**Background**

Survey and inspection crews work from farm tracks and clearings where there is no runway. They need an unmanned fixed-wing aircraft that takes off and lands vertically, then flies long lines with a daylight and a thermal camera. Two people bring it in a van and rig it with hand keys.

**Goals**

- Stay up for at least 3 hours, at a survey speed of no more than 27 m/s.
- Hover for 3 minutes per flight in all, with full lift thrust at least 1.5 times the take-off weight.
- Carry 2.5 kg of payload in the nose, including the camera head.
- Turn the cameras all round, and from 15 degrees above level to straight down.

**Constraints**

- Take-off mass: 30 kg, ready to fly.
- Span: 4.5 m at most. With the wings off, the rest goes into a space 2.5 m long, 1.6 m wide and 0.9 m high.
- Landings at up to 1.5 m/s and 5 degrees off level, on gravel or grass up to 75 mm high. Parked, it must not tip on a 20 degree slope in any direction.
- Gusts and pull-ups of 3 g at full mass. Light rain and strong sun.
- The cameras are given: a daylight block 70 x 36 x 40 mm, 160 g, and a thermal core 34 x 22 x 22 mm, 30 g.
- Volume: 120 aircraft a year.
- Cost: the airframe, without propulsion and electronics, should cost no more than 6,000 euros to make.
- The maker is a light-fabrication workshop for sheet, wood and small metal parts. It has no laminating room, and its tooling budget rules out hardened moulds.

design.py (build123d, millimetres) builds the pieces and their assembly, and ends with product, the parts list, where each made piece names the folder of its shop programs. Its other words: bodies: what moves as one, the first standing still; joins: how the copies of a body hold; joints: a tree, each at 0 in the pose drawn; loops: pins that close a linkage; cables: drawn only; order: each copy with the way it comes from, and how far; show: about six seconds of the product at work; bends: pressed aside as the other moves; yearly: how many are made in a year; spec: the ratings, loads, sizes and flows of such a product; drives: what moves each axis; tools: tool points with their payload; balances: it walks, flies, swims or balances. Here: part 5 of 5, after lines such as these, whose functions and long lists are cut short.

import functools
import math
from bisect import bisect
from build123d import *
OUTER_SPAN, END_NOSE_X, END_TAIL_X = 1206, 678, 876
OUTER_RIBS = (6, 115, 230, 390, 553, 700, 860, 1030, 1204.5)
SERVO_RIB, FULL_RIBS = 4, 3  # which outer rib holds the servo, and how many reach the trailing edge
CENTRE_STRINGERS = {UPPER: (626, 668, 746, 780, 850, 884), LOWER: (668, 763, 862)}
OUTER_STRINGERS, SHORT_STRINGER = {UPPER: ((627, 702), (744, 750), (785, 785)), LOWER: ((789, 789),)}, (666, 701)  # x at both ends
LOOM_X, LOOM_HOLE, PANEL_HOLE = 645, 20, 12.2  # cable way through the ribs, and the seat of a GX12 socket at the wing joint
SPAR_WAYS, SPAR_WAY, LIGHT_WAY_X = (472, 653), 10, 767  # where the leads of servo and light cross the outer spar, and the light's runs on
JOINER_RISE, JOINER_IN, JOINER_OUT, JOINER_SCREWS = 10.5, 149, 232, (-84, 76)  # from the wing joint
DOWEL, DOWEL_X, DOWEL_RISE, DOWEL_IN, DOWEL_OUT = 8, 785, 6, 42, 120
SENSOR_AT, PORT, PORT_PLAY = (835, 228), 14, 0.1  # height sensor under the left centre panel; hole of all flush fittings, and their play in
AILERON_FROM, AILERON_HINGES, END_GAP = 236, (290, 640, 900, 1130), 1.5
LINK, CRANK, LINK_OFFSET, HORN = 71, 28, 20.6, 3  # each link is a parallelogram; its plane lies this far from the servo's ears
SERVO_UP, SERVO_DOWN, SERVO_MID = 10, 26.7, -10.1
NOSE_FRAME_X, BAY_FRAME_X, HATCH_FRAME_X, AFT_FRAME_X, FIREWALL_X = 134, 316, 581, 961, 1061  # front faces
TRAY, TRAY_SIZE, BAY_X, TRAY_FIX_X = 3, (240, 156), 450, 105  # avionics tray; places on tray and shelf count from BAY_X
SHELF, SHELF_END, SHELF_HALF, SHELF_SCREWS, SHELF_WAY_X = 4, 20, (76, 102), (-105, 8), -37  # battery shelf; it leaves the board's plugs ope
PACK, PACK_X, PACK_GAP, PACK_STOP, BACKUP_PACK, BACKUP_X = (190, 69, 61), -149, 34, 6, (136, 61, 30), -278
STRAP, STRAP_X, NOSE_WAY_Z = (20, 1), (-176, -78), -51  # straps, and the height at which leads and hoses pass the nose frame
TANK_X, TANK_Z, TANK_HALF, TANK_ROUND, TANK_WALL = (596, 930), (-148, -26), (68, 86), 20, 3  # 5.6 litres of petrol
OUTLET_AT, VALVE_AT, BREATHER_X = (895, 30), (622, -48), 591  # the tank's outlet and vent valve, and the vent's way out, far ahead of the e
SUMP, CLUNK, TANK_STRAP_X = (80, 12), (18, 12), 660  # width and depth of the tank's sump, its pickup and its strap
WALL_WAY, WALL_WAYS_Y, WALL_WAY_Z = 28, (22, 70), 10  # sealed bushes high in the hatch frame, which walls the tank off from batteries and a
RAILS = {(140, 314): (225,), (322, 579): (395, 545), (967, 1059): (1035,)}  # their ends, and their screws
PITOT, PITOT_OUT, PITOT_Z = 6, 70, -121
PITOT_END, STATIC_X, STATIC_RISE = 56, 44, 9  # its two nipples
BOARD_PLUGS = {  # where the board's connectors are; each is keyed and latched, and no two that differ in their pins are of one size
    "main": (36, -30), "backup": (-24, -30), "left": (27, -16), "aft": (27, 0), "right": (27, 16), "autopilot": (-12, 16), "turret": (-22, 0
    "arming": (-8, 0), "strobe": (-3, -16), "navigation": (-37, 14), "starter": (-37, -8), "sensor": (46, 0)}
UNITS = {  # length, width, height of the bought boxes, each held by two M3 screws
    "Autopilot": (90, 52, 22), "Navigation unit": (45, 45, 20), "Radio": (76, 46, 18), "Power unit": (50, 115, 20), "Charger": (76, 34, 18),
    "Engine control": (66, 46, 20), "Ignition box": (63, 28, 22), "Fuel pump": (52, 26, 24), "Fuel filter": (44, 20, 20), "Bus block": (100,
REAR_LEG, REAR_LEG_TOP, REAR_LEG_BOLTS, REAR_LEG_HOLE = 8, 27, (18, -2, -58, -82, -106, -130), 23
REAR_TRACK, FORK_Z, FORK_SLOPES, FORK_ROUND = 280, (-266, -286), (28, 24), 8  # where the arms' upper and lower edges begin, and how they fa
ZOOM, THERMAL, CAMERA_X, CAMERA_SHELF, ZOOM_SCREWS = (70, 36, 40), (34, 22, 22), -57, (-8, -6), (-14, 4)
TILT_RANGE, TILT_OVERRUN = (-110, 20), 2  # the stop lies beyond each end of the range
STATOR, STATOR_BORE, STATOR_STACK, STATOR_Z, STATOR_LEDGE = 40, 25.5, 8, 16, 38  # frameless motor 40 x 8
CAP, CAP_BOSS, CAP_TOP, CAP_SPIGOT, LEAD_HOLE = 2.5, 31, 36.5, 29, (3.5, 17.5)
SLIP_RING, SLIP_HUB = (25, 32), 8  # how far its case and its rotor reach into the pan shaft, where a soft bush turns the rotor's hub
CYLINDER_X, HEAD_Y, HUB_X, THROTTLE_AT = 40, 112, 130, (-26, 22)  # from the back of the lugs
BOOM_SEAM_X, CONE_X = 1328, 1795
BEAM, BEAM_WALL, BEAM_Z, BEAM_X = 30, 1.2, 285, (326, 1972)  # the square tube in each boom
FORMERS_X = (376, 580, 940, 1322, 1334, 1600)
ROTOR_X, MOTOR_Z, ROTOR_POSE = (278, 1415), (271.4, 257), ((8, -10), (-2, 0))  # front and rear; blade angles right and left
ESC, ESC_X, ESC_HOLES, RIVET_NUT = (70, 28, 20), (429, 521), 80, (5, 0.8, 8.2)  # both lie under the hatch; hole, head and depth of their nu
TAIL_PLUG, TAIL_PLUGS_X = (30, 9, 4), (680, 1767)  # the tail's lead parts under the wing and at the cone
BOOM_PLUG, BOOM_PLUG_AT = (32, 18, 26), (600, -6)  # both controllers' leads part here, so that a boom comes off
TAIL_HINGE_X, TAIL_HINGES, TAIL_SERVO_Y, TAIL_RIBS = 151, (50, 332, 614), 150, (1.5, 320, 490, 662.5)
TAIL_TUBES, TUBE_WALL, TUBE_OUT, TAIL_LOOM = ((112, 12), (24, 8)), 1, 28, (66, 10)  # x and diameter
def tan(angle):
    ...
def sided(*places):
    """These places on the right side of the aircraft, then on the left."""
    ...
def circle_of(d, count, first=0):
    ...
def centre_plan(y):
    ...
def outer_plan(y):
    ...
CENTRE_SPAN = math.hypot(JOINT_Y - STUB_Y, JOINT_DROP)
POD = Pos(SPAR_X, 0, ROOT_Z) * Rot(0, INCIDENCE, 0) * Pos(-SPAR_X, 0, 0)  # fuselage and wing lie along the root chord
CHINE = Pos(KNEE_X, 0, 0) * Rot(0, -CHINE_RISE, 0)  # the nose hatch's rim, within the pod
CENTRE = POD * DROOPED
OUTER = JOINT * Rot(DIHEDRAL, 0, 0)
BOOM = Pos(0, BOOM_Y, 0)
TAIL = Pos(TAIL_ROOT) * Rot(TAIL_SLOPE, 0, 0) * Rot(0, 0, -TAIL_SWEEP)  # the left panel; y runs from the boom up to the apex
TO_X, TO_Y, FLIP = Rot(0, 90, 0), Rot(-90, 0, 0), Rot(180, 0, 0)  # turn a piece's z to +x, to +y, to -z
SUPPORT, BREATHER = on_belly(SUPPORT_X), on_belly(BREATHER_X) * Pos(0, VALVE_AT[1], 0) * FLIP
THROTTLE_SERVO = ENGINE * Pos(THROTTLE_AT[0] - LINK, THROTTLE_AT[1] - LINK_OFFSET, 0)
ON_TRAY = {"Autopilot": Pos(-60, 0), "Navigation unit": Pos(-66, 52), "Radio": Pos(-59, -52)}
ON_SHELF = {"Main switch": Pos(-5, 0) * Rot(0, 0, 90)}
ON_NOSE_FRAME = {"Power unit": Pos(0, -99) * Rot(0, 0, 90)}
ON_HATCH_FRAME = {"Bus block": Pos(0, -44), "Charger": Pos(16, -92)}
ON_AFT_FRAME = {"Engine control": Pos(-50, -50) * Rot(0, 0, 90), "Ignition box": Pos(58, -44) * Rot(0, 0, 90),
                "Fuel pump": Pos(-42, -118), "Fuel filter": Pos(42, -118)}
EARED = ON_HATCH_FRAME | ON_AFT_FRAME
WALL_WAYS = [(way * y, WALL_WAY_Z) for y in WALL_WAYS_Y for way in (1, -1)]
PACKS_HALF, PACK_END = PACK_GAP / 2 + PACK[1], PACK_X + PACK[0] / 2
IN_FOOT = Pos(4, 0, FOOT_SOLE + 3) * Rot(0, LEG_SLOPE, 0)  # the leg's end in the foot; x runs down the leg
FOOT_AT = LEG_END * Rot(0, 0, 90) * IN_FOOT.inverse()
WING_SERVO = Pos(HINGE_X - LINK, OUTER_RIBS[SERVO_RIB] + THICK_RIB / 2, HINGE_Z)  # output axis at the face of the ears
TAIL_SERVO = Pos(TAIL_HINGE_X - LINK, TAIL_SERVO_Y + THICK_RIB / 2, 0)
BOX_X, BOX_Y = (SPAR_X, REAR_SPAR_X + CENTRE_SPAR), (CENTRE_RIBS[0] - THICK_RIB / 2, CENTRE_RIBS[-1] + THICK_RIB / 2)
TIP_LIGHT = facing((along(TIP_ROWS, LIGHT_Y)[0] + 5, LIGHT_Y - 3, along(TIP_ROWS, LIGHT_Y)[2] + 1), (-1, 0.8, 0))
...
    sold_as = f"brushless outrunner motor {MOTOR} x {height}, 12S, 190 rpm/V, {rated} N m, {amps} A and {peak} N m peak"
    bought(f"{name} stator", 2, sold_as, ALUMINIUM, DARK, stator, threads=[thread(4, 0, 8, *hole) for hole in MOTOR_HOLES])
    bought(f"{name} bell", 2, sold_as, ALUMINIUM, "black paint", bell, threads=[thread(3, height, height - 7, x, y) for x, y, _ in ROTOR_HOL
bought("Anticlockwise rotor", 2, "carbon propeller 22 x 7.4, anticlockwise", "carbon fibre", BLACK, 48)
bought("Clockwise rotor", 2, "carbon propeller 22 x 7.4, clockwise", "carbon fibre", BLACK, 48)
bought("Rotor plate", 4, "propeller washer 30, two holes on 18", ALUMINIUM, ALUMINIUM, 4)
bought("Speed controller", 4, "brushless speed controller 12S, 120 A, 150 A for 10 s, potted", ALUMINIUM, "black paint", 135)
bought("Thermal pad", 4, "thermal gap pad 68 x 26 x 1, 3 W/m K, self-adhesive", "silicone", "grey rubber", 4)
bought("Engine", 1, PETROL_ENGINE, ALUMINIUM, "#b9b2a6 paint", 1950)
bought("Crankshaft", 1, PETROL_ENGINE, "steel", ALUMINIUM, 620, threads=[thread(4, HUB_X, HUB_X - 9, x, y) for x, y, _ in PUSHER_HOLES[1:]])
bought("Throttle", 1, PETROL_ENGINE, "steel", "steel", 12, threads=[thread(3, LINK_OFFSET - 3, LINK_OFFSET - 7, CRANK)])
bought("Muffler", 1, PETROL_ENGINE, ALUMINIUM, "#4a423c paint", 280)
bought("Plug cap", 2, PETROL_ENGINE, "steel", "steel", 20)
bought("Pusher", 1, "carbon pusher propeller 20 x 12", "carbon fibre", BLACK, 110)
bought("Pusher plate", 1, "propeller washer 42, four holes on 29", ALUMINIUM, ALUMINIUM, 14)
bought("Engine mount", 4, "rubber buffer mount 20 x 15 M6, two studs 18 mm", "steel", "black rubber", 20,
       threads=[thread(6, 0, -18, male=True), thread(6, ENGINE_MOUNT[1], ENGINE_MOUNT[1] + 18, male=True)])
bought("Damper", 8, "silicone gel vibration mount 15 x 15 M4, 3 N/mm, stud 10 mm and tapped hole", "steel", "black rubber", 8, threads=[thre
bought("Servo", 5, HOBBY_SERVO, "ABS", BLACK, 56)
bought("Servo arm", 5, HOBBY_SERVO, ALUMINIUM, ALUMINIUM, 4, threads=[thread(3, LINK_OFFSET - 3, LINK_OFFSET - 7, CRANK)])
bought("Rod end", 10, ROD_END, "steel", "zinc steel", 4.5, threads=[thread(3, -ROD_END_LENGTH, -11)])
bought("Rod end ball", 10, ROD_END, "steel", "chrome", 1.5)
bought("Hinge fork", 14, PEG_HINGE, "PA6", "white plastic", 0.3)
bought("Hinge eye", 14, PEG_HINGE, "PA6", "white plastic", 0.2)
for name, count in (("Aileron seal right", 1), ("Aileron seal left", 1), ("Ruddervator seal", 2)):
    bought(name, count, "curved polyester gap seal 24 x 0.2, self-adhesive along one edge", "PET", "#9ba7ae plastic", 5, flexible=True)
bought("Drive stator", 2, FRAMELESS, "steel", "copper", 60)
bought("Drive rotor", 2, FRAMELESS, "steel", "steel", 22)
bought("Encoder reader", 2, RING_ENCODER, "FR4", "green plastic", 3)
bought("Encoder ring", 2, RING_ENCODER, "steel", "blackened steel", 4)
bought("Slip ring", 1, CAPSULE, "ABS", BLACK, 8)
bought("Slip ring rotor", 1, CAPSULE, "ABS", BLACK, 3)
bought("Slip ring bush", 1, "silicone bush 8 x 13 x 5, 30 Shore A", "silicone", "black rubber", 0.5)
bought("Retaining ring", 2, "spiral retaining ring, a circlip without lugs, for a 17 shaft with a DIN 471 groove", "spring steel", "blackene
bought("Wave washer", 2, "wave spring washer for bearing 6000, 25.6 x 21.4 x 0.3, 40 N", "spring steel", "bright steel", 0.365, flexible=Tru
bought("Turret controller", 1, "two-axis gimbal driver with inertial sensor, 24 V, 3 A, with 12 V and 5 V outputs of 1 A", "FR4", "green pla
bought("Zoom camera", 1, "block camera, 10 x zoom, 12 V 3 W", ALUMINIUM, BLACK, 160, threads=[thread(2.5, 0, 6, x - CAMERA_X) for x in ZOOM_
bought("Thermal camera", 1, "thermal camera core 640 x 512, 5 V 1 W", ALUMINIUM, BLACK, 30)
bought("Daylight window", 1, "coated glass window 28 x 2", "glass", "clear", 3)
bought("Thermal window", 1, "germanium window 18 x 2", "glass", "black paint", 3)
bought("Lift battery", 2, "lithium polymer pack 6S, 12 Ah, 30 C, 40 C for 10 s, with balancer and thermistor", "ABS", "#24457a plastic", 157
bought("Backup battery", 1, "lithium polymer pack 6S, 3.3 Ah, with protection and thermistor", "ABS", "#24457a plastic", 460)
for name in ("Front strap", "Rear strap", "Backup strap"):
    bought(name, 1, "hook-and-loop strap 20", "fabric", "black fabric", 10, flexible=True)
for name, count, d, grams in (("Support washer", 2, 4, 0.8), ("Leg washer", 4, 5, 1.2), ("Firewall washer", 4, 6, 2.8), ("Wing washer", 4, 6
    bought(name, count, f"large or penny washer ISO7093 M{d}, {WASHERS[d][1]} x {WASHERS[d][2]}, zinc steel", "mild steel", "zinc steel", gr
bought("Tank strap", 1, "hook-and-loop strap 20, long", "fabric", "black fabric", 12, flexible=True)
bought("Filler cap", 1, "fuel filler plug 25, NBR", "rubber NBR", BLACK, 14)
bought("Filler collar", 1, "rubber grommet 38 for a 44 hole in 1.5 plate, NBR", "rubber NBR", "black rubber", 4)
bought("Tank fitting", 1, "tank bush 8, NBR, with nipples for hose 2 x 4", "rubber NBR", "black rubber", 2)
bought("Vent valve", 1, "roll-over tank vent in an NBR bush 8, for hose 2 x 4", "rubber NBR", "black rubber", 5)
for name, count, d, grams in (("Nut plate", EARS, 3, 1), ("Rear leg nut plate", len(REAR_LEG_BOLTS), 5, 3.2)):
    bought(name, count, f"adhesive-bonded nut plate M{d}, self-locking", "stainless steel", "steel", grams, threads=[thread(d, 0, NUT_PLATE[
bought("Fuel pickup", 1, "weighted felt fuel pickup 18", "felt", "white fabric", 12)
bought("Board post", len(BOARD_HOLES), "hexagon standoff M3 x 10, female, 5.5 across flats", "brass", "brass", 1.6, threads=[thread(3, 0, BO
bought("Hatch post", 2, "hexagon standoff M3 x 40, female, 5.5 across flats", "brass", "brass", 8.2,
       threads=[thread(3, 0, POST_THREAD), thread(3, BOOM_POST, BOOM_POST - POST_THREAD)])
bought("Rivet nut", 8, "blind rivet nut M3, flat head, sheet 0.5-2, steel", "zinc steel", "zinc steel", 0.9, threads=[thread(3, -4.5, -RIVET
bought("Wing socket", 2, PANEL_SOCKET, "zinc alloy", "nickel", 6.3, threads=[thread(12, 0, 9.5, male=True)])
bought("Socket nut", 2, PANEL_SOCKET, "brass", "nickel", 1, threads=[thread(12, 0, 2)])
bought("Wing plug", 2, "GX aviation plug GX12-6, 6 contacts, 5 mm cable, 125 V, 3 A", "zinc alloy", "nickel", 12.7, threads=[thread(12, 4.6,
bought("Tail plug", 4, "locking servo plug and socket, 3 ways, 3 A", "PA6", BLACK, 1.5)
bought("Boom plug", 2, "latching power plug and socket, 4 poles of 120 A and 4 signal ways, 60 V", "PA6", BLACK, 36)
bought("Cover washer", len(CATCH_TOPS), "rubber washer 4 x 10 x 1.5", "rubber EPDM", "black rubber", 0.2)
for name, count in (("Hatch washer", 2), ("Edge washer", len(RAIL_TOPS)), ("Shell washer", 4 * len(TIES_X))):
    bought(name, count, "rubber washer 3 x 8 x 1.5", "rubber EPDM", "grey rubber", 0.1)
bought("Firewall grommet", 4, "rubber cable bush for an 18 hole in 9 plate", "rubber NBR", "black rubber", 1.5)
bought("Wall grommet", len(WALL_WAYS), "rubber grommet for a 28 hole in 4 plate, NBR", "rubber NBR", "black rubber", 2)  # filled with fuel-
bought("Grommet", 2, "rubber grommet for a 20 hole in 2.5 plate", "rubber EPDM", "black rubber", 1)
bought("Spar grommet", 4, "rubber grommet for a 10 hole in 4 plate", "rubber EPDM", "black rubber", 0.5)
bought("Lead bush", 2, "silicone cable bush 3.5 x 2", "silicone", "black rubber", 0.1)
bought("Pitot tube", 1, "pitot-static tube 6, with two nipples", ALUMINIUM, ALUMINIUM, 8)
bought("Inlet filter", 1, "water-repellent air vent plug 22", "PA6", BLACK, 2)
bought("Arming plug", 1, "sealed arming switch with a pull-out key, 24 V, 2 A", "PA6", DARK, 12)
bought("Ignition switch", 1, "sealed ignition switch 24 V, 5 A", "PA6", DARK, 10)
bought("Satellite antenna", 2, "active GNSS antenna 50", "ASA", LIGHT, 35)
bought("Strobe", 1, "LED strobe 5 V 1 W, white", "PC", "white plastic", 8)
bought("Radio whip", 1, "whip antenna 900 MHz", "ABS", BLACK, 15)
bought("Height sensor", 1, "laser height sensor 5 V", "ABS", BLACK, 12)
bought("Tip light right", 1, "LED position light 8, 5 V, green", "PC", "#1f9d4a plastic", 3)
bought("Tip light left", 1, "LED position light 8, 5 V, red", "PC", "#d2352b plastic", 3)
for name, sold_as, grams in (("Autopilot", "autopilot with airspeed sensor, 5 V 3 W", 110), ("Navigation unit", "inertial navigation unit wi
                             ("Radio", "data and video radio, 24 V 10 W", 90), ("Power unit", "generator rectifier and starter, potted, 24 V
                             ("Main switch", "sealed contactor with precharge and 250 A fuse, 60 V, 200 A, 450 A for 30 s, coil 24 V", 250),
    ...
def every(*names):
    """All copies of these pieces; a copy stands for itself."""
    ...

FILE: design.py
def share(k, parts, *names):
    """The kth of so many equal shares of these pieces' copies."""
    return [copy for copies in map(every, names) for copy in copies[k * len(copies) // parts:(k + 1) * len(copies) // parts]]


def on(side, *names):
    """The copies on the right (0) or the left (1)."""
    return [copy for name in names for copy in (share(side, 2, name) if name in PIECES else every(f"{name} {HANDS[side]}"))]


def series(name):
    return [piece for piece in PIECES if piece[:-2] == name]


def of_link(k):
    """Servo, arm, the two balls and their screws, and the rod of link k."""
    return (*share(k, 5, "Servo", "Servo arm"), share(k, 5, "Rod end ball"), share(k, 5, "Link screw"), share(k, 5, "Rod end", "Pushrod", "Pushrod nut"))


def of_hinges(k, name):
    """Forks or eyes of control surface k."""
    counts = [len(AILERON_HINGES)] * 2 + [len(TAIL_HINGES)] * 2
    return every(name)[sum(counts[:k]):sum(counts[:k + 1])]


def xyz(vector):
    return [round(v, 4) for v in Vector(vector)]


def pin(place):
    """The axis along a place's z."""
    return {"at": xyz(place.position), "axis": xyz(Plane(place).z_dir)}


# What moves
LIFT = [f"{end} {hand} rotor" for hand in HANDS for end in ("front", "rear")]
BLADES = ("Anticlockwise rotor-1", "Clockwise rotor-1", "Clockwise rotor-2", "Anticlockwise rotor-2")
LIFT_UNITS = [on(side, f"{name} stator", f"{name} bell") for side in (0, 1) for name, *_ in LIFT_MOTORS]
CONTROLS = [*(f"{hand} {surface}" for surface in ("aileron", "ruddervator") for hand in HANDS), "throttle"]
THROWS = (20, 20, 25, 25, 40)
AILERON = ("Aileron spar", "Aileron root rib", "Aileron tip rib", "Aileron horn", "Aileron top skin", "Aileron bottom skin")
RUDDERVATOR = ("Ruddervator spar", "Ruddervator rib", "Ruddervator horn", "Ruddervator top skin", "Ruddervator bottom skin")
SURFACES = [on(side, *names) for names in (AILERON, RUDDERVATOR) for side in (0, 1)]
GAP_SEALS = [copy for name in ("Aileron seal", "Ruddervator seal") for side in (0, 1) for copy in on(side, name)]
TURNING = ("Drive shaft", "Drive rotor", "Inner ring", "Encoder ring", "Drive spacer", "Retaining ring", "Flange screw")
STILL = ("Drive housing", "Drive cap", "Drive stator", "Outer ring", "Encoder reader", "Lead bush", "Wave washer", "Drive screw")

bodies = {"airframe": ["Tub-1"], "pusher": every("Crankshaft", "Pusher", "Pusher plate", "Pusher screw"),
          "turret": share(0, 2, *TURNING) + share(1, 2, *STILL) + every("Slip ring rotor", "Slip ring bush", "Yoke", "Yoke insert", "Tilt stop pin", "Turret controller", "Cheek", "Cheek screw"),
          "camera ball": share(1, 2, *TURNING) + every("Ball back", "Ball face", "Face screw", "Zoom camera", "Camera screw", "Thermal camera", "Daylight window", "Thermal window")}
joints = [{"name": "pusher", "type": "hinge", "on": "airframe", "moves": "pusher", **pin(PUSHER_AT)},
          {"name": "pan", "type": "hinge", "on": "airframe", "moves": "turret", **pin(DRIVES[0])},
          {"name": "tilt", "type": "hinge", "on": "turret", "moves": "camera ball", **pin(DRIVES[1]), "range": list(TILT_RANGE)}]
drives = [{"joint": "pusher", "by": ["Engine-1", "Crankshaft-1"], "rated": 4, "peak": 5.5, "speed": 7800 * 6},
          *({"joint": name, "by": share(k, 2, "Drive stator", "Drive rotor"), "rated": 0.1, "peak": 0.28, "speed": 120} for k, name in enumerate(("pan", "tilt")))]
loops = []
for k, name in enumerate(LIFT):
    bodies[name] = [BLADES[k], LIFT_UNITS[k][1], *share(k, 4, "Rotor plate", "Rotor screw")]
    joints.append({"name": name, "type": "hinge", "on": "airframe", "moves": name, **pin(MOTOR_SEATS[k])})
    drives.append({"joint": name, "by": LIFT_UNITS[k], "rated": LIFT_MOTORS[k % 2][1], "peak": LIFT_MOTORS[k % 2][2], "speed": 7500 * 6})
for k, name in enumerate(CONTROLS):
    case, arm, balls, screws, link = of_link(k)
    output, near, hinge, far = (pin(at_servos(place * TO_Y)[k]) for place in (Pos(), BALLS[0], Pos(LINK, 0, 0), BALLS[1]))
    bodies[f"{name} arm"], bodies[f"{name} link"] = [arm, balls[0], screws[0]], link
    bodies[name] = [*(SURFACES[k] + of_hinges(k, "Hinge eye") + of_hinges(k, "Eye block") + share(k, 4, "Horn washer") if k < 4 else ["Throttle-1"]), balls[1], screws[1]]
    joints += [{"name": f"{name} servo", "type": "hinge", "on": "airframe", "moves": f"{name} arm", **output, "range": [-THROWS[k], THROWS[k]]},
               {"name": f"{name} link", "type": "hinge", "on": f"{name} arm", "moves": f"{name} link", **near},
               {"name": name, "type": "hinge", "on": "airframe", "moves": name, **hinge, "range": [-THROWS[k], THROWS[k]]}]
    loops.append({"between": [f"{name} link", name], **far})
    drives.append({"joint": f"{name} servo", "by": [case, arm], "rated": 1, "peak": 2, "speed": 375})


# What is joined other than by screws.
def join(kind, these, *those):
    return [[a, b, kind] for a in these for b in sum(those, [])]


def glue(these, *those):
    return join("glue", these, *those)


def pairs(kind, these, those):
    return [[a, b, kind] for a, b in zip(these, those)]


FRAMES = every("Nose frame", "Bay frame", "Hatch frame", "Main frame", "Rear frame", "Aft frame", "Firewall")
STRINGERS, LONGERONS = every("Lower stringer", "Upper stringer"), every("Upper longeron", "Lower longeron")
CATCHES = ["Nose catch-1", "Seam catch-1", "Seam catch-2", "Deck catch-1", "Seam catch-3", *on(0, *series("Spar catch")), "Seam catch-4", *on(1, *series("Spar catch"))]
RIM_RAILS = [on(side, "Front rail", "Middle rail", "Aft rail") for side in (0, 1)]
INSERTED_RAILS = [rail for rails in RIM_RAILS for rail, screws in zip(rails, RAILS.values()) for _ in screws]
CENTRE_SPARS = every("Centre main spar", "Centre rear spar")
joins = [*glue(["Tub-1"], FRAMES, every("Nose cone", "Leg plate", "Support plate", "Arming plug", "Ignition switch")), *glue(["Nose cone-1"], ["Pitot tube-1"]),
         *glue(STRINGERS, FRAMES[1:4]), *glue(["Leg plate-1"], FRAMES[1:3]), *glue(["Turret deck-1"], FRAMES[:2]), *glue(["Throttle plate-1"], FRAMES[5:]),
         *glue(LONGERONS, FRAMES[3:], ["Tub-1"]), *glue(["Tub-1"], *RIM_RAILS), *pairs("press", every("Rail insert"), INSERTED_RAILS),
         *pairs("glue", CATCHES, [FRAMES[k] for k in (0, 2, 2, 5)] + 2 * [FRAMES[2], *CENTRE_SPARS]), *pairs("press", every("Catch insert"), CATCHES),
         *pairs("glue", every("Nut plate"), [FRAMES[2 if name in ON_HATCH_FRAME else 5] for name in EARED for _ in (0, 1)]), *glue(["Nose hatch-1"], ["Inlet filter-1"]),
         *glue(["Aft frame-1"], every("Rear leg nut plate")), *join("press", ["Rear support-1"], every("Support insert")), *pairs("glue", every("Foot", "Rear foot"), every("Foot pad", "Rear foot pad")),
         *glue(["Deck-1"], every("Satellite antenna", "Strobe", "Radio whip")),
         *join("snap", ["Tank-1"], every("Filler cap", "Tank fitting", "Vent valve")), ["Fuel pickup-1", "Tank-1", "rests"],
         *join("tie", every("Front strap", "Rear strap"), every("Lift battery", "Shelf")), *join("tie", ["Backup strap-1"], every("Backup battery", "Shelf")),
         *glue(["Shelf-1"], ["Battery stop-1"]), *glue(["Throttle plate-1"], share(4, 5, "Servo nut")),
         *join("tie", ["Tank strap-1"], every("Tank", "Lower stringer")),
         *glue(["Centre bottom skin left-1"], ["Height sensor-1"]), *pairs("glue", every("Hinge fork", "Hinge eye"), every("Fork block", "Eye block")),
         *join("press", ["Yoke-1"], every("Yoke insert")), *glue(["Yoke-1"], ["Turret controller-1", "Tilt stop pin-1"]), *glue(["Ball face-1"], every("Thermal camera", "Daylight window", "Thermal window")),
         ["Slip ring-1", "Encoder reader-1", "glue"], *join("press", ["Slip ring bush-1"], ["Slip ring rotor-1", "Drive shaft-1"])]
for side in (0, 1):
    ribs, pylons = on(side, *series("Centre rib")), on(side, "Inner pylon", "Outer pylon")
    joins += glue(ribs + pylons, CENTRE_SPARS, on(side, "Centre top skin")) + glue(on(side, "Centre bottom skin"), ribs, on(side, "Centre top skin"))
    joins += glue(on(side, "Inner socket"), pylons, ribs[-2:], CENTRE_SPARS[:1])
    skins, covers, strips = on(side, "Centre top skin", "Centre bottom skin"), on(side, "Box top", "Box bottom"), on(side, "Centre stringer")
    joins += glue(covers, CENTRE_SPARS, ribs) + pairs("glue", covers, skins) + glue(strips, ribs[1:-1])
    joins += pairs("glue", strips, [(covers if BOX_X[0] < x < BOX_X[1] else skins)[k] for k, row in enumerate(CENTRE_STRINGERS.values()) for x in row])
    ribs, skins = on(side, *series("Outer rib")), on(side, "Outer top skin", "Outer bottom skin")
    joins += glue(ribs, on(side, "Outer main spar"), skins) + glue(on(side, "Outer rear spar"), ribs[FULL_RIBS:], skins, of_hinges(side, "Hinge fork")) + glue(skins[:1], skins[1:])
    joins += glue(on(side, "Outer main spar"), skins) + glue(on(side, "Outer stringer"), ribs[1:-1]) + glue(on(side, "Short stringer"), ribs[1:6])
    joins += pairs("glue", on(side, "Short stringer", "Outer stringer"), skins + [skins[k] for k, row in enumerate(OUTER_STRINGERS.values()) for _ in row])
    joins += glue(on(side, "Outer rear spar"), of_hinges(side, "Fork block")) + glue(on(side, "Aileron seal"), skins[:1])
    joins += glue(on(side, "Outer socket"), ribs[:FULL_RIBS], on(side, "Outer main spar")) + glue(on(side, "Dowel"), ribs[:2])
    joins += glue(on(side, "Wing tip"), ribs[-1:], on(side, "Tip light")) + glue(ribs[SERVO_RIB:][:1], share(side, 5, "Servo nut"))
    joins += join("snap", skins[1:], on(side, "Wing servo cover"))
    ribs, tubes, skins = on(side, "Tail rib", "Tail servo rib"), on(side, "Tail main tube", "Tail front tube"), on(side, "Tail top skin", "Tail bottom skin")
    joins += glue(ribs, tubes, skins) + glue(on(side, "Tail rear spar"), ribs, skins, of_hinges(2 + side, "Hinge fork")) + glue(skins[1:], skins[:1])
    joins += glue(on(side, "Tail rear spar"), of_hinges(2 + side, "Fork block")) + glue(on(side, "Ruddervator seal"), skins[:1])
    joins += glue(tubes, on(side, "Tail cone"), ["Tail apex-1"]) + glue(ribs[-1:], share(2 + side, 5, "Servo nut")) + join("snap", skins[1:], on(side, "Tail servo cover"))
    joins += glue(on(side, "Beam"), on(side, *series("Former"), *series("Tie"), "Pylon sleeve", "Mount sleeve", "Tail plug", "Boom plug", "Thermal pad"))
    joins += join("crimp", on(side, "Beam"), on(side, "Rivet nut"))
for k, (spar, *ribs, top, bottom) in enumerate(SURFACES):
    joins += glue([spar], ribs, of_hinges(k, "Hinge eye"), of_hinges(k, "Eye block")) + glue([top, bottom], [spar], ribs) + glue([top], [bottom])
for k in (0, 1):
    housing, cap, stator, lower, _, reader, bush, *_ = share(k, 2, *STILL)
    shaft, rotor, lower_inner, _, ring, *_ = share(k, 2, *TURNING)
    joins += glue([housing], [stator, lower]) + glue([cap], [reader, bush]) + glue([shaft], [rotor, lower_inner, ring])


# Order of assembly
def put(copies, frame=None, way=(0, 0, 1), travel=30):
    """Copies that come in along a way of a frame; with no frame, those that a step begins with."""
    step = {"put": every(*([copies] if isinstance(copies, str) else copies))}
    return step if frame is None else {**step, "from": xyz((frame * Pos(way)).position - frame.position), "travel": travel}


def led(copies, frame, *moves):
    """Copies that leave their place by several straight moves in a frame."""
    return {**put(copies), "path": [xyz((frame * Pos(move)).position - frame.position) for move in moves]}


def each_in(copies, places, travel=30):
    """Copies that come in along the z of their own places."""
    return [put(copy, place, UP, travel) for copy, place in zip(every(*([copies] if isinstance(copies, str) else copies)), places)]


def group(name, steps, *way_in):
    """What is built aside, and then put in as one."""
    return [{"group": name, "steps": steps}, put("@" + name, *way_in)]


UP, DOWN, AFT, AHEAD, RIGHT, LEFT = (0, 0, 1), (0, 0, -1), (1, 0, 0), (-1, 0, 0), (0, 1, 0), (0, -1, 0)
OUTWARD, WORLD = (RIGHT, LEFT), Pos()


def boxes(*names):
    """Bought boxes, each with its two screws."""
    return [step for name in names for step in (put(name, UNIT_AT[name][0], UP, 40), put(share(list(UNIT_AT).index(name), len(UNIT_SCREWS) // 2, "Box screw"), UNIT_AT[name][0], DOWN, 12))]


def eared_boxes(units, front, back):
    """Boxes that are screwed from their own side to nut plates behind a frame."""
    nuts, screws = ([copy for k, name in enumerate(EARED) if name in units for copy in share(k, len(EARED), piece)] for piece in ("Nut plate", "Ear screw"))
    return [put(nuts, POD, back, 30), put(list(units), POD, front, 30), put(screws, POD, front, 40)]


def servo_in(k):
    output = at_servos(TO_Y)[k]
    return [put(share(k, 5, "Servo nut"), output, DOWN, 10), put(of_link(k)[:2], output, UP, 40), put(share(k, 5, "Servo screw"), output, UP, 14)]


def link_group(k):
    _, _, balls, _, (near, far, pushrod, *nuts) = of_link(k)
    frame = at_servos(Pos())[k]
    return [put(pushrod), put(nuts[0], frame, AHEAD, 15), put(nuts[1], frame, AFT, 15), put([near, balls[0]], frame, AHEAD, 12), put([far, balls[1]], frame, AFT, 12)]

def surface_in(k, frame):
    """A control surface is built aside and hinged to its panel, and its link is screwed on."""
    spar, *ribs, top, bottom = SURFACES[k]
    output = at_servos(TO_Y)[k]
    hinges = [put([fork, eye], frame, AHEAD, 15) for fork, eye in zip(of_hinges(k, "Hinge fork"), of_hinges(k, "Hinge eye"))]
    return [*group(CONTROLS[k], [put(spar), put(ribs + of_hinges(k, "Eye block"), frame, AFT, 40), put(top, frame, UP, 30), put(bottom, frame, DOWN, 50), *hinges], frame, AFT, 40),
            put(GAP_SEALS[k], frame, UP, 10), put(share(k, 4, "Horn washer"), output, UP, 10), *group(f"{CONTROLS[k]} link", link_group(k), output, UP, 20), put(of_link(k)[3], output, UP, 15)]


def turret_drive(k):
    housing, cap, stator, lower, upper, reader, bush, washer = share(k, 2, *STILL[:-1])
    shaft, rotor, lower_inner, upper_inner, ring, *spacers, retainer = share(k, 2, *TURNING[:-1])
    return [put(housing), put([lower, lower_inner], DRIVES[k], UP, 30), put(shaft, DRIVES[k], DOWN, 45),
            *(put(copies, DRIVES[k], UP, 35) for copies in (spacers[0], [stator, rotor], spacers[1], [upper, upper_inner], retainer, washer)),
            *group(f"drive cap {k + 1}", [put(cap), put(bush, DRIVES[k], UP, 10)], DRIVES[k], UP, 15), put([ring, reader], DRIVES[k], UP, 10)]


def turret():
    face = [put("Ball face"), put(["Daylight window", "Thermal window"], EYE, AHEAD, 10), put("Zoom camera", EYE, AFT, 80), put("Thermal camera", EYE, AFT, 40), put("Camera screw", EYE, DOWN, 10)]
    pan = [*turret_drive(0), put(["Slip ring", "Slip ring rotor"], EYE, UP, 35), put("Slip ring bush", EYE, DOWN, 20), put("Spider", EYE, DOWN, 35), put(share(0, 2, "Drive screw"), EYE, UP, 15)]
    return [put("Yoke"), put("Yoke insert", EYE, RIGHT, 10), *group("pan drive", pan, EYE, UP, 20), put(share(0, 2, "Flange screw"), EYE, DOWN, 10), put("Ball back", EYE, DOWN, 150),
            *group("tilt drive", turret_drive(1), EYE, RIGHT, 45), put(share(1, 2, "Drive screw"), EYE, RIGHT, 15), put(share(1, 2, "Flange screw"), EYE, LEFT, 10),
            {"group": "cameras", "steps": face}, {"put": ["@cameras"], "path": [[-22, 0, -27], [-70, 0, 0]]},
            put("Face screw", EYE, AHEAD, 30), put("Tilt stop pin", EYE, LEFT, 20), put("Turret controller", EYE, LEFT, 20),
            *(put(share(side, 2, name), EYE, OUTWARD[side], 30) for side in (0, 1) for name in ("Cheek", "Cheek screw"))]


def catches(*numbers, way=AFT):
    """Catches with their inserts."""
    return [put([CATCHES[k] for k in numbers], POD, way, 20), *(put(f"Catch insert-{k + 1}", CATCH_SEATS[k], UP, 10) for k in numbers)]


def skeleton():
    """All frames, tied by stringers and longerons in a jig."""
    return [put("Bay frame"), put(STRINGERS, POD, AFT, 20), put("Hatch frame", POD, AFT, 140), put("Main frame", POD, AFT, 20), put("Turret deck", POD, AHEAD, 20), put("Nose frame", POD, AHEAD, 20),
            *boxes(*ON_NOSE_FRAME), put("Wall grommet", POD, AHEAD, 15), *catches(0, 2, 4, 7), put("Damper", POD, UP, 15), put("Damper nut", POD, DOWN, 12),
            put(LONGERONS[::2], POD, RIGHT, 20), put("Rear frame", POD, LEFT, 20), *group("engine module", engine_module(), POD, LEFT, 15), put(LONGERONS[1::2], POD, LEFT, 20)]


def rails():
    steps = []
    for name in sum(RIM_RAILS, []):
        inserts = [put(f"Rail insert-{k + 1}", RAIL_SEATS[k], UP, 10) for k, rail in enumerate(INSERTED_RAILS) if rail == name]
        steps += group(name[:-2].lower(), [put(name), *inserts], POD, UP, 60)
    return steps


def engine_module():
    screws = of_link(4)[3]
    engine = [put(["Engine", "Crankshaft", "Throttle", "Muffler", "Plug cap"]), *group("throttle link", link_group(4), POD, RIGHT, 20), put(screws[1], POD, RIGHT, 15)]
    return [put("Aft frame"), *catches(3), put("Rear leg nut plate", POD, AFT, 15), *eared_boxes(ON_AFT_FRAME, AFT, AHEAD),
            *group("throttle servo", [put("Throttle plate"), *servo_in(4)], POD, AFT, 20), put("Firewall", POD, AFT, 20), put("Firewall grommet", POD, AFT, 15), put("Engine mount", POD, AFT, 25),
            put("Firewall washer", POD, AHEAD, 12), put("Firewall nut", POD, AHEAD, 12), put("Standoff", POD, AFT, 22),
            *group("engine", engine, POD, AFT, 120), put("Engine screw", POD, AFT, 20), put(screws[0], POD, RIGHT, 15)]


def stringers_in(side, kind):
    """Each into its notches, and the nose strip from ahead."""
    copies, count = on(side, f"{kind} stringer"), len(STRINGER_PLACES[kind])
    return each_in(copies[:count], STRINGERS_AT[kind][side * len(copies):], 10) + [put(copy, POD, AHEAD, 10) for copy in copies[count:]]


def centre_wing():
    steps = [put(CENTRE_SPARS)]
    for side, frame in enumerate(sided(CENTRE)):
        steps += [put(on(side, *series("Centre rib")), frame, UP, 60), *stringers_in(side, "Centre"), put(on(side, "Box top"), frame, UP, 20), put(on(side, "Box bottom"), frame, DOWN, 20)]
        steps += [put(on(side, "Inner pylon"), frame, OUTWARD[side], 60), put(on(side, "Grommet"), POD, OUTWARD[side], 10), put(on(side, "Outer pylon"), frame, OUTWARD[side], 60),
                  put(on(side, "Wing socket"), POD, OUTWARD[1 - side], 12), put(on(side, "Socket nut"), POD, OUTWARD[side], 10)]
        steps += [put(on(side, "Inner socket"), POD, OUTWARD[side], JOINER_IN + 10), put(on(side, "Centre top skin"), frame, UP, 50), put(on(side, "Centre bottom skin"), frame, DOWN, 100)]
    return steps + [put("Height sensor", SENSOR_PLACE, UP, 15), *catches(5, 6, 8, 9)]


def outer_wing(side):
    frame, out, back = sided(OUTER)[side], OUTWARD[side], OUTWARD[1 - side]
    ribs = on(side, *series("Outer rib"))
    servo_rib = {"group": f"{HANDS[side]} servo rib", "steps": [put(ribs[SERVO_RIB]), *servo_in(side)]}
    ribs[SERVO_RIB] = "@" + servo_rib["group"]
    return [servo_rib, put(on(side, "Outer main spar")), *(put(copy, frame, UP, 60) for copy in ribs[1:-1]), put(ribs[0], frame, back, 15), put(ribs[-1], frame, out, 15),
            *stringers_in(side, "Outer"), *stringers_in(side, "Short"),
            put(on(side, "Spar grommet"), frame, AFT, 10), put(on(side, "Outer socket"), POD, back, JOINER_OUT + 10), put(on(side, "Dowel"), POD, back, DOWEL_OUT + 10),
            put(on(side, "Outer rear spar"), frame, AFT, 20), put(of_hinges(side, "Fork block"), frame, AHEAD, 10),
            put(on(side, "Outer top skin"), frame, UP, 50), put(on(side, "Outer bottom skin"), frame, DOWN, 50), put(on(side, "Wing servo cover"), frame, DOWN, 30),
            put(on(side, "Wing tip"), frame, out, 20), put(on(side, "Tip light"), sided(OUTER * TIP_LIGHT)[side], UP, 20), *surface_in(side, frame)]


def boom(side):
    def motor(k, mount):
        return [put(on(side, mount)), put(LIFT_UNITS[k], MOTOR_SEATS[k], DOWN, 20), put(share(k, 4, "Motor screw"), MOTOR_SEATS[k], UP, 20)]

    def bolted(name):
        return [put(on(side, f"{name} bolt"), WORLD, OUTWARD[side], 50), put(on(side, f"{name} nut"), WORLD, OUTWARD[1 - side], 15)]
    formers = list(zip(on(side, *series("Former")), FORMERS_X))
    return [put(on(side, "Beam")), *(put(copy, WORLD, AHEAD, x - BEAM_X[0] + 10) for copy, x in formers[2::-1]), *(put(copy, WORLD, AFT, BEAM_X[1] - x + 10) for copy, x in formers[3:]),
            put(on(side, *series("Tie"), "Pylon sleeve", "Mount sleeve"), WORLD, OUTWARD[side], 60), put(on(side, "Rivet nut", "Tail plug", "Boom plug"), WORLD, UP, 15),
            *group(f"{LIFT[2 * side]} motor", motor(2 * side, "Front mount"), WORLD, AHEAD, 60), *bolted("Front mount"),
            *group(f"{LIFT[2 * side + 1]} motor", motor(2 * side + 1, "Rear mount"), WORLD, DOWN, 40), *bolted("Rear mount"),
            *(put(on(side, name), WORLD, UP, 20) for name in ("Thermal pad", "Speed controller", "Controller screw", "Post stud", "Hatch post"))]


def boom_covers():
    return [put(["Front shell A", "Rear shell A"], WORLD, RIGHT, 60), put(["Front shell B", "Rear shell B"], WORLD, LEFT, 60),
            *each_in("Shell washer", SHELL_WASHERS, 10), *each_in("Shell screw", SHELL_HEADS, 12), *(put(name, WORLD, UP, 30) for name in ("Boom hatch", "Hatch washer", "Hatch screw"))]


def tail():
    steps = [put("Tail apex")]
    for side, frame in enumerate(sided(TAIL)):
        down = OUTWARD[side]  # from the apex to the boom
        ribs = sorted(zip((*TAIL_RIBS, TAIL_SERVO_Y), on(side, "Tail rib", "Tail servo rib")), reverse=True)
        panel = [put(on(side, "Tail main tube", "Tail front tube")), *(put(copy, frame, down, y + TUBE_OUT + 10) for y, copy in ribs), put(on(side, "Tail rear spar"), frame, AFT, 20),
                 put(of_hinges(2 + side, "Fork block"), frame, UP, 20), *servo_in(2 + side),
                 put(on(side, "Tail top skin"), frame, UP, 40), put(on(side, "Tail bottom skin"), frame, DOWN, 50), put(on(side, "Tail servo cover"), frame, DOWN, 30),
                 *surface_in(2 + side, frame), put(on(side, "Tail cone"), frame, down, TUBE_OUT + 10)]
        steps += group(f"{HANDS[side]} tail panel", panel, frame, down, TUBE_OUT + 10)
    return steps


order = [
    put("Tub"), *group("nose", [put("Nose cone"), put("Pitot tube", POD, AFT, PITOT_OUT + PITOT_END)], POD, UP, 40),
    *each_in(["Arming plug", "Ignition switch"], SWITCHES, 15), put(["Leg plate", "Support plate"], POD, UP, 200),
    *group("legs", [put("Leg bow"), *(put(f"{name}-{side + 1}", place, way, 30) for side in (0, 1) for name, place, way in (
        ("Foot", sided(LEGS * FOOT_AT * IN_FOOT)[side], AFT), ("Foot screw", sided(LEGS * FOOT_AT * IN_FOOT)[side], UP), ("Foot pad", POD, DOWN)))], POD, DOWN, 20),
    put("Leg bolt", POD, DOWN, 40), put("Leg washer", POD, UP, 20), put("Leg nut", POD, UP, 20),
    *group("rear support", [put("Rear support"), put("Support insert", POD * SUPPORT, UP, 10)], POD * SUPPORT, DOWN, 20),
    put("Support washer", POD * SUPPORT, UP, 20), put("Support screw", POD * SUPPORT, UP, 20),
    *group("skeleton", skeleton(), POD, UP, 400), *rails(),
    *group("rear leg", [put("Rear leg"), put("Rear foot", POD, DOWN, 30), put(share(1, 2, "Foot screw"), POD, AFT, 15), put("Rear foot pad", POD, DOWN, 10)], POD, DOWN, REAR_LEG_TOP - FORK_Z[0]),
    put("Rear leg screw", POD, AHEAD, 25),
    *group("turret", turret(), POD, UP, 300), put(share(1, 2, "Damper screw"), POD, UP, 20),
    *group("avionics", [put("Tray"), *boxes(*ON_TRAY), put("Board post", POD, UP, 15), put(share(0, 2, "Board screw"), POD, DOWN, 10)], POD, UP, 200),
    put(share(0, 2, "Damper screw"), POD, UP, 20), put("Power board", POD, UP, 200), put(share(1, 2, "Board screw"), POD, UP, 10),
    {"group": "battery shelf", "steps": [put("Shelf"), put("Battery stop", POD, UP, 15), *boxes(*ON_SHELF)]}, led("@battery shelf", POD, (4.5, 0, 0), (21.5, 0, 14), (0, 0, 200)),
    put("Shelf screw", POD, UP, 20), *eared_boxes(ON_HATCH_FRAME, AHEAD, AFT), *catches(1, way=AHEAD),
    {"group": "tank", "steps": [put("Tank"), put(["Tank fitting", "Vent valve"], POD, UP, 15), put("Fuel pickup", POD, UP, 230)]}, led("@tank", POD, (0, 0, 20), (12, 0, 0), (0, 0, 200)),
    {"put": ["Tank strap-1"], "in_place": "threaded"},
    *group("centre wing", centre_wing(), POD, UP, 100), *each_in("Wing washer", WING_BOLTS, 10), *each_in("Wing bolt", WING_BOLTS, 25), *each_in("Wing nut", behind(WING_BOLTS, FLIP), 12),
    *group("deck", [put("Deck"), put("Filler collar", POD, UP, 10), *each_in(["Satellite antenna", "Strobe", "Radio whip"], AERIALS, 15)], POD, UP, 80), put("Filler cap", POD, UP, 20),
    *(step for side in (0, 1) for step in (*group(f"{HANDS[side]} boom", boom(side), WORLD, DOWN, 100),
                                           put(on(side, "Pylon bolt"), WORLD, OUTWARD[side], 70), put(on(side, "Pylon nut"), WORLD, OUTWARD[1 - side], 30))),
    *group("tail", tail(), WORLD, AFT, BEAM_X[1] - CONE_X + 10), *each_in("Cone bolt", CONE_CROSS[0], 50), *each_in("Cone nut", CONE_CROSS[1], 15), *boom_covers(),
    *(step for side in (0, 1) for step in (put(on(side, "Joiner", "Wing plug"), POD, OUTWARD[side], JOINER_IN + 10), put(on(side, "Joiner screw")[0], POD, DOWN, 25),
                                           *group(f"{HANDS[side]} wing", outer_wing(side), POD, OUTWARD[side], JOINER_OUT + 10), put(on(side, "Joiner screw")[1], POD, DOWN, 25))),
    led("Backup battery", POD, (20, 0, 10), (0, 0, 150)), put("Lift battery", POD, UP, 150), {"put": every("Front strap", "Rear strap", "Backup strap"), "in_place": "threaded"},
    *group("nose hatch", [put("Nose hatch"), put("Inlet filter", INLET_PLACE, UP, 10)], POD * CHINE, UP, 100),
    *each_in(["Cover washer", "Edge washer"], CATCH_TOPS + RAIL_TOPS, 10), *each_in(["Cover screw", "Edge screw"], CATCH_TOPS + RAIL_TOPS, 12),
    *each_in(BLADES, ROTORS, 20), *each_in("Rotor plate", ROTORS, 20), *(put(share(k, 4, "Rotor screw"), place, UP, 25) for k, place in enumerate(ROTORS)),
    put("Pusher", POD, AFT, 40), put("Pusher plate", POD, AFT, 20), put("Pusher screw", POD, AFT, 35)]


# Supply rails
#   44 V, 150 A in hover, 420 A peak: two lift batteries, joined in series through the main switch and its 250 A fuse, then the bus block, all by 25 mm2 silicone leads.
#      From there a pair of 10 AWG leads runs to each speed controller, behind its own 125 A fuse. Each controller feeds its motor by three leads (120 A peak in front, 90 A behind).
#      The arming key switches only the main switch's coil. The bus block reads current, cells and temperature of both batteries, and reports them by CAN.
#   24 V, 500 W: generator, power unit, then the board's main input and the charger, which keeps the backup battery (6S) full.
#      The backup battery feeds the board's second input, and starts the engine through the power unit, which the autopilot commands by CAN.
#      The lift batteries are charged on the ground.
#   24 V behind the board's diodes, 8 A at most, a fuse for each: turret (slip ring, two-axis driver, both motors, encoders and cameras), radio, engine control, coil.
#      The engine control makes 12 V for pump, injector and ignition box and reads the crank sensor; the ignition switch cuts it.
#      In a landing the autopilot cuts the engine control's supply by a switch on the board, 10 m over the ground, so that the pusher stands still at touchdown.
#      The turret's driver makes 12 V for the zoom camera and 5 V for the thermal one; its fuse is 2 A, the slip ring's rating.
#      The cameras' video reaches the radio through the slip ring, on a lead of its own.
#   7.4 V, 5 x 3 A: each servo has a fuse and a regulator of its own on the board. The leads of wings, booms and tail have a plug where these come off.
#   5 V, 2 x 3 A: autopilot and navigation unit alone, from two fused regulators. A third feeds lights and height sensor, each behind a fuse.
# Fuel: pickup in the sump, filter, pump, 300 of hose at least, injector. The tank breathes through a roll-over valve and a hose that ends in the belly ahead of it.
# Air data: one hose for total and one for static pressure, from the pitot tube to the autopilot.
def lead(d, *points, finish="black rubber", on=("airframe", "airframe"), leaves=1):
    """A cable in straight runs with round bends; after so many points it leaves the first body for the second."""
    runs = [(b - a).normalized() for a, b in zip(points, points[1:])]
    through = [(0, points[0], runs[0])]
    for k, (before, corner, after) in enumerate(zip(points, points[1:], points[2:])):
        room = [(corner - before).length * (0.9 if k == 0 else 0.48), (after - corner).length * (0.9 if k == len(points) - 3 else 0.48)]
        reach = min(3.6 * d * tan(runs[k].get_angle(runs[k + 1]) / 2) + 1, *room)
        through += [(k + 1, corner - runs[k] * reach, runs[k]), (k + 1, corner + runs[k + 1] * reach, runs[k + 1])]
    through.append((len(points) - 1, points[-1], runs[-1]))
    return {"d": d, "finish": finish, "through": [[on[k >= leaves], xyz(point), xyz(way)] for k, point, way in through]}


def way(frame, *points, side=0):
    """Points of a frame; on side 1, their mirror images."""
    return [Vector(p.X, -p.Y if side else p.Y, p.Z) for p in ((frame * Pos(point)).position for point in points)]


def socket(name, end, out=14, across=0):
    """A point in the socket at one end of a box, and one in front of it."""
    length, _, height = UNITS[name]
    return way(UNIT_AT[name][0], *[(end * (length / 2 + x), across, height / 2) for x in (-3, out)])


def plug(name, rise=22, pin=0):
    """A point in a connector of the board, and one over it."""
    x, y = BOARD_PLUGS[name]
    return way(BOARD_TOP, (x + pin, y, 3), (x + pin, y, rise))


def through_wall(k, y=0, z=0, front=548):
    """Aft through a bush of the hatch frame, so far off its middle."""
    return way(POD, *[(x, WALL_WAYS[k][0] + y, WALL_WAY_Z + z) for x in (front, 604)])


def under(place, depth=10, out=24):
    """The back of a fitting, and a point behind it."""
    return way(place, (0, 0, -depth), (0, 0, -out))


def centre_run(side, x, z):
    """Through the centre wing's ribs, so far off the middle of their holes."""
    middle = mid_depth(centre_plan, LOOM_X, CENTRE_SPAN / 2)[2]
    return way(POD, (LOOM_X + x, 100, middle + z), side=side) + way(CENTRE, (LOOM_X + x, 0, middle + z), (LOOM_X + x, CENTRE_SPAN - 50, middle + z), side=side)


def into_boom(side, x, z, y, height):
    """On through the inner pylon, and down to a height over the beam."""
    drop = (CENTRE * Pos(LOOM_X + x, CENTRE_SPAN - 20, mid_depth(centre_plan, LOOM_X, CENTRE_SPAN)[2] + z)).position
    return centre_run(side, x, z)[:2] + way(BOOM, (drop.X, y, drop.Z), (drop.X, y, height), side=side)


def over_tank(y, z=34):
    """Aft over both spars."""
    return way(POD, (670, y, z), (850, y, z))


RED, HOSE, GREY_LEAD = "#b3261e rubber", "#d8c874 rubber", "grey rubber"
BACKUP_END = BACKUP_X + BACKUP_PACK[1] / 2
BALL_LEADS = ("turret", "camera ball")


def between_packs(y, z):
    """Up through the shelf, and forward between the lift batteries."""
    return way(SHELF_TOP, (SHELF_WAY_X + 24, y, -17), (SHELF_WAY_X, y, -17), (SHELF_WAY_X, y, z))


def from_nose(y, x, z=0):
    """From the power unit through the nose frame, over the backup battery, and aft between the lift batteries as far as x."""
    return socket("Power unit", 1, across=y)[:1] + way(POD, (NOSE_FRAME_X - UNITS["Power unit"][2] / 2, y, NOSE_WAY_Z + z), (x, y, NOSE_WAY_Z + z + (x - NOSE_FRAME_X) / 35))


def air_hose(y, *start):
    """From the pitot tube over the power unit, and down through the shelf to the autopilot."""
    return lead(3, *way(POD, *start, (104, y, -56), (200, y, -52)), *between_packs(y, 36)[:0:-1], *way(POD, (330, y, -107)), *socket("Autopilot", -1, 15, y)[::-1], finish=HOSE)


cables = [
    *(lead(10, *way(SHELF_TOP, (PACK_END, end * 72, UNITS["Main switch"][2] / 2)), *socket("Main switch", end, 32)[::-1], finish=RED) for end in (1, -1)),
    *(lead(10, *way(SHELF_TOP, (PACK_END, end * 76, 46), (PACK_END + 30, end * 76, 46), (PACK_END + 85, end * 94, 46)), *socket("Bus block", end, 44)[::-1], finish=finish)
      for end, finish in ((1, "black rubber"), (-1, RED))),
    *(lead(3, *way(SHELF_TOP, (PACK_END, y, 55)), *way(UNIT_AT["Bus block"][0], (y, -9, UNITS["Bus block"][2])), finish=GREY_LEAD) for y in (43, -43)),  # cell taps and thermistors
    lead(2, *plug("sensor", 14), *way(POD, (544, 0, -96), (544, 0, -56)), *way(UNIT_AT["Bus block"][0], (0, 12, UNITS["Bus block"][2])), finish=GREY_LEAD),
    lead(2, *plug("arming", 20), *way(POD, (450, -70, -110), (404, -100, -110)), *under(SWITCHES[0], out=18)[::-1]),
    lead(2, *under(SWITCHES[0], out=17), *way(POD, (396, -106, -82), (434, -70, -82)), *socket("Main switch", -1, across=10)[::-1]),
    lead(3, *from_nose(-13, 530), *plug("main", 40)[::-1], finish=RED),
    lead(2, *from_nose(-9, 476), *plug("starter", 40)[::-1], finish=GREY_LEAD),
    lead(3, *plug("backup", 23), *between_packs(-12, 14), *way(SHELF_TOP, (BACKUP_END, -12, 14)), finish=RED),
    lead(5, *way(ENGINE_AT, (78, 0, 20), (78, 0, 40)), *way(POD, (1036, 0, 10), (1000, 64, 10), (940, 64, 10)), *over_tank(56)[::-1], *through_wall(2, -6, 5, 560)[::-1], *from_nose(13, 470)[::-1]),
    lead(4, *from_nose(8, 224), *way(SHELF_TOP, (224 - BAY_X, 8, 10), (BACKUP_END, 8, 10)), finish=RED),
    lead(3, *from_nose(-5, 490, 3), *way(POD, (540, -38, -92)), *socket("Charger", -1, 16)[::-1], finish=RED),
    lead(3, *socket("Charger", 1, 16), *way(POD, (540, 70, -92), (490, 7, -44), (400, 7, -44)), *way(SHELF_TOP, (-150, 13, 23), (BACKUP_END, 13, 23)), finish=RED),
    lead(3, *plug("aft", 60, -3), *through_wall(1, -3, 7), *over_tank(-40), *way(POD, (940, -64, -2), (976, -56, -2)), socket("Engine control", 1)[0]),
    lead(2.5, *under(SWITCHES[1], out=16), *way(POD, (876, -81, -104), (880, -93, -50), (884, -92, -18), (940, -68, 2), (976, -66, 2)), socket("Engine control", 1, across=8)[0]),
    lead(2.5, *socket("Engine control", -1, 12), *way(POD, (976, 58, -95)), socket("Ignition box", -1)[0]),
    lead(2.5, *socket("Engine control", -1, 10, 6), *way(POD, (977, -76, -96)), *socket("Fuel pump", -1, 8, 2)[::-1]),
    lead(3, *socket("Engine control", 1, 10, -8), *way(POD, (1005, -50, -4), (1040, -4, 6)), *way(ENGINE_AT, (-32, -4, 36), (-32, -4, 13))),
    lead(4, *socket("Ignition box", 1, 14), *way(POD, (1010, 68, 2), (1040, 68, -40)), *way(ENGINE_AT, (-10, 68, -10), (-8, HEAD_Y + 5, 0), (CYLINDER_X + BARREL_X / 2 - 26, HEAD_Y + 5, 0))),
    lead(4, *socket("Ignition box", 1, 16, 4), *way(POD, (1012, 40, 0), (1012, -60, -12), (1044, -68, -40)),
         *way(ENGINE_AT, (-12, -68, -10), (-10, -HEAD_Y - 5, 0), (CYLINDER_X - BARREL_X / 2 - 26, -HEAD_Y - 5, 0))),
    lead(4, *way(POD, (*OUTLET_AT, TANK_Z[1] + 9), (*OUTLET_AT, 0), (938, 62, 0), (1020, 62, 0), (1020, 58, -80), (1018, 72, -124), (977, 79, -121)), socket("Fuel filter", 1, across=-3)[0], finish=HOSE),
    lead(4, *way(POD, (*OUTLET_AT, TANK_Z[1] - 12), (*OUTLET_AT, -76)), *way(CLUNK_AT, (0, 0, 50), (0, 0, CLUNK[1] + 6)), finish=HOSE),
    lead(4, *way(VENT_VALVE * VALVE_OUTLET, (0, 0, 0), (0, 0, BREATHER_X - VALVE_AT[0] - VALVE_OUTLET.position.X)), *under(POD * BREATHER, -4)[:1], finish=HOSE),
    lead(4, socket("Fuel filter", -1)[0], socket("Fuel pump", 1)[0], finish=HOSE),
    lead(4, socket("Fuel pump", -1, across=-3)[0], *way(POD, (979, -82, -121), (1008, -75, -119), (1008, 42, -88), (1041, 42, -98), (1041, 0, -104)), *way(ENGINE_AT, (-34, 0, -74), (-34, 0, -14)), finish=HOSE),
    lead(2.5, *plug("aft", 60, 3), *through_wall(1, 1, 7), *over_tank(-32), *way(POD, (940, -58, -2), (998, -58, -2)), *way(POD * THROTTLE_SERVO, (-22, -46, 0), (-22, -SERVO_DOWN, 0))),
    lead(2.5, *plug("strobe", 60), *through_wall(1, 5, 7), *over_tank(-26), *under(AERIALS[2])[::-1]),
    lead(2.5, *plug("left", 60, -9), *through_wall(3, 6, 5), *over_tank(-64, 33)[:1], *way(POD, (822, -64, 33), (SENSOR_AT[0], -90, 4)),
         *way(CENTRE, *[mid_depth(centre_plan, SENSOR_AT[0], y) for y in (0, 200)], side=1), *under(SENSOR_PLACE, out=20)[::-1]),
    lead(4, *plug("autopilot", 28), *way(POD, (446, 12, -102)), *socket("Autopilot", 1, 11, 12)[::-1], finish=GREY_LEAD),
    lead(2.5, *plug("navigation", 18), *way(POD, (420, 52, -112)), *socket("Navigation unit", 1, 12)[::-1], finish=GREY_LEAD),
    lead(2.5, *plug("radio", 18), *way(POD, (442, -52, -112)), *socket("Radio", 1, 10)[::-1], finish=GREY_LEAD),
    *(lead(2, *under(AERIALS[k], out=22), *way(POD, *[(850, 26, 32), (670, 26, 32)] * k), *through_wall(0, 4 * k - 4, 7, 552)[::-1], *way(POD, (552, 30 + 4 * k, -111), (346, 30 + 4 * k, -111)),
           *socket("Navigation unit", -1, 15, 4 * k - 8)[::-1]) for k in (0, 1)),
    lead(2, *under(AERIALS[3], out=28), *way(POD, (990, 56, 4), (940, 56, 4)), *over_tank(40)[::-1], *through_wall(0, 4, 7, 552)[::-1], *way(POD, (552, 40, -115), (440, 40, -115), (338, -44, -115)),
         *socket("Radio", -1, 15)[::-1]),
    air_hose(-1, (PITOT_END, 0, PITOT_Z), (100, 0, PITOT_Z)),
    air_hose(3, (STATIC_X, 0, PITOT_Z + STATIC_RISE), (STATIC_X, 0, -101), (96, 3, -88)),
    lead(3, *plug("turret", 23), *between_packs(-6, 26), *way(DRIVES[0], (0, 0, 66), (0, 0, READER_TOP + 4))),
    lead(2, *socket("Radio", 1, 14, 6), *between_packs(8, 22), *way(DRIVES[0], (1.5, 1.5, 62), (1.5, 1.5, READER_TOP + 4)), finish=GREY_LEAD),
    lead(1.5, *way(DRIVES[0], (-LEAD_HOLE[1], 0, STATOR_Z + STATOR_STACK + 3.6), (-LEAD_HOLE[1], 0, 54), (-2, 0, 54), (-2, 0, READER_TOP + 4))),
    lead(1.5, *way(DRIVES[0], (14, 0, READER_TOP + 2), (14, 0, 52), (2, 0, 52), (2, 0, READER_TOP + 4))),
    *(lead(2, *way(DRIVES[0], (x, 0, READER_TOP - SLIP_RING[1])), *way(EYE, (x, 0, 73.5), (x, -24, 73), (x, -35, 66), (x, -45, 64), (4 * x, -44, 18)), on=("turret", "turret")) for x in (-2, 0, 2)),
    *(lead(1.5, *way(EYE, (x, -44, 18), (x, -45, 64), (x, -35, 66), (x - 6, -24, 73), (x - 8, 0, 74), (x - 6, 24, 73), (x, 35, 66), (x, 45, 64), *end), on=("turret", "turret"))
      for x, end in ((-2, ((-22, 46, 40), (-32, 51, 19), (-29, 60, 12), (-LEAD_HOLE[1], 62, 0), (-LEAD_HOLE[1], 51.6, 0))), (2, ((8, 46, 44), (10, 54, 34), (8, 61, 26), (0, 62, 15.5))))),
    lead(2, *way(EYE, (2, -41, 0), (2, -26, 0), (24, -24, 6), (26, 0, 14), (CAMERA_X + ZOOM[0], 0, 14)), on=BALL_LEADS),
    lead(2, *way(EYE, (-2, -41, 0), (-2, -26, 0), (-4, -24, -20), (-6, 0, -20), (CAMERA_X + THERMAL[0], 0, -20)), on=BALL_LEADS)]

for side in (0, 1):
    def boom_way(*points):
        return way(BOOM, *points, side=side)

    def from_board(k):
        return plug(HANDS[side], 60, 3 * k - 6) + through_wall(2 + side, (3 * k - 6) * (-1 if side else 1), -3)

    def outer_way(*stations):
        return way(OUTER, *[mid_depth(outer_plan, x, y) for x, y in stations], side=side)
    front, rear = (x + ESC[0] / 2 for x in ESC_X)  # the controllers' aft ends
    over = BEAM_TOP + ESC[2] + 6  # the front controller's leads pass over the rear one
    ahead, aft = (BOOM_PLUG_AT[0] + end * BOOM_PLUG[0] / 2 for end in (-1, 1))
    for k, (x, height) in enumerate(((-4.5, BEAM_TOP + 19), (4.5, BEAM_TOP + 9))):
        y = WALL_WAYS_Y[0] + 3.5 - 7 * k
        start = way(POD, (562, y, -22), (562, y, WALL_WAY_Z - 2), (622 + 6 * k, y, WALL_WAY_Z - 2), side=side)
        for d, finish, source, (off, drop), at in ((6, RED, start, (x, 0), -2), (2.5, GREY_LEAD, from_board(k), (0.6 * x, -6), -7.5)):
            beyond = [(rear, at, height)] if k else [(rear + 20, at, height), (rear + 2, at, over), (front + 20, at - 6, over), (front, at - 5, BEAM_TOP + 9)]
            cables.append(lead(d, *source, *into_boom(side, off, drop, at, height), *boom_way((aft, at, height)), finish=finish))
            cables.append(lead(d, *boom_way((ahead, at, height), *beyond), finish=finish))
    cables.append(lead(5, *boom_way((front - ESC[0], 0, BEAM_TOP + 9), (325, 0, BEAM_TOP + 9), (298, 21, 297), (298, 21, MOTOR_Z[0] - 2))))
    cables.append(lead(5, *boom_way((rear, 7, BEAM_TOP + 5), (1348, 7, BEAM_TOP + 5), (1366, 22, BEAM_TOP + 2), (1386, 23, 275), (1398, 23, MOTOR_Z[1] - 4))))
    near, far = ([(x + end * TAIL_PLUG[0] / 2, -3, BEAM_TOP + 2) for end in (-1, 1)] for x in TAIL_PLUGS_X)
    cables.append(lead(2.5, *from_board(2), *into_boom(side, 0, -7, -3, BEAM_TOP + 2), *boom_way(near[0])))
    cables.append(lead(2.5, *boom_way(near[1], far[0])))
    cables.append(lead(2.5, *boom_way(far[1], (1860, 0, BEAM_TOP + 2), (1884, -14, BEAM_TOP + 4)),
                       *way(TAIL, (TAIL_LOOM[0], -12, 0), (TAIL_LOOM[0], TAIL_SERVO.position.Y - SERVO_DOWN, 0), side=1 - side)))
    for k, x in ((3, -1.5), (4, 1.5)):
        cables.append(lead(2.5, *from_board(k), *centre_run(side, x, 6)[:2], *way(CENTRE, (LOOM_X + x, CENTRE_SPAN - 50, mid_depth(centre_plan, LOOM_X, CENTRE_SPAN)[2] + 4), side=side),
                           *way(WING_SOCKET, (x, 0, -18), (x, 0, -10), side=side)))
    # The wing's lead is coiled behind its plug, so that the plug is screwed on while the wing stands a hand's width out on its joiner.
    coil = [(LOOM_X + 3 + x, 68 + 2 * k, 4.5 + z) for k, (x, z) in enumerate(3 * circle_of(30, 4, 45))]
    from_plug = way(WING_SOCKET, (0, 0, 35), (0, 0, 46), side=side) + way(OUTER, *coil, side=side)
    from_plug += outer_way((LOOM_X + 2, OUTER_RIBS[1] - 8), (LOOM_X + 4, OUTER_RIBS[2] + 20), (nose_way(3), OUTER_RIBS[3]))
    cables.append(lead(2.5, *from_plug, *outer_way((680, SPAR_WAYS[0]), (745, SPAR_WAYS[0]), (745, WING_SERVO.position.Y - SERVO_DOWN))))
    cables.append(lead(2, *from_plug, *outer_way((nose_way(SERVO_RIB), OUTER_RIBS[SERVO_RIB]), (680, SPAR_WAYS[1]), (LIGHT_WAY_X, SPAR_WAYS[1]), (LIGHT_WAY_X, OUTER_RIBS[-2] + 20), (745, OUTER_SPAN + 14)),
                       *way(OUTER * Pos(0, OUTER_SPAN, 0) * TIP_LIGHT, (0, 0, -14), side=side)))


SPIN = dict(zip(LIFT, (1, -1, -1, 1)))
product = {
    "name": "Twin-boom hybrid VTOL aircraft",
    "yearly": 120,
    "pieces": {name: entry for name, (_, entry) in PIECES.items()},
    "bodies": bodies,
    "joins": joins,
    "joints": joints,
    "loops": loops,
    "bends": [[seal, copy] for k, seal in enumerate(GAP_SEALS) for copy in SURFACES[k][:-1] + of_hinges(k, "Eye block")],
    "drives": drives,
    "tools": [{"on": "Spider-1", "at": xyz(EYE.position), "payload_kg": 2.5}],  # the nose bay's rated load, of which the turret takes 1.1
    "cables": cables,
    "order": order,
    "balances": True,  # it flies
    "show": [{"move": {name: 1440 * way for name, way in SPIN.items()} | {"pan": 60, "tilt": -45}, "seconds": 1.6, "steady": True},
             {"move": {name: 2520 * way for name, way in SPIN.items()} | {"pusher": 1080, "throttle servo": 40, "pan": -60, "tilt": -90}, "seconds": 1.4, "steady": True},
             {"move": {"pusher": 2160, "right aileron servo": 20, "left aileron servo": 20, "right ruddervator servo": 25, "left ruddervator servo": -25, "pan": -120}, "seconds": 1, "steady": True},
             {"move": {"pusher": 3240, "right aileron servo": -20, "left aileron servo": -20, "right ruddervator servo": -25, "left ruddervator servo": 25, "tilt": -30}, "seconds": 1, "steady": True},
             {"move": {"pusher": 4320, **{f"{name} servo": 0 for name in CONTROLS}, "pan": 0, "tilt": 0}, "seconds": 1, "steady": True}],
    "spec": {"grams": 25800,  # an estimate: a take-off mass of 30 kg, less its fuel
             "loads": [{"on": stator, "newtons": thrust, "way": pin(seat)["axis"]} for (stator, _), seat, thrust in zip(LIFT_UNITS, MOTOR_SEATS, 2 * FULL_THRUST)]},  # each lift rotor's full thrust
}
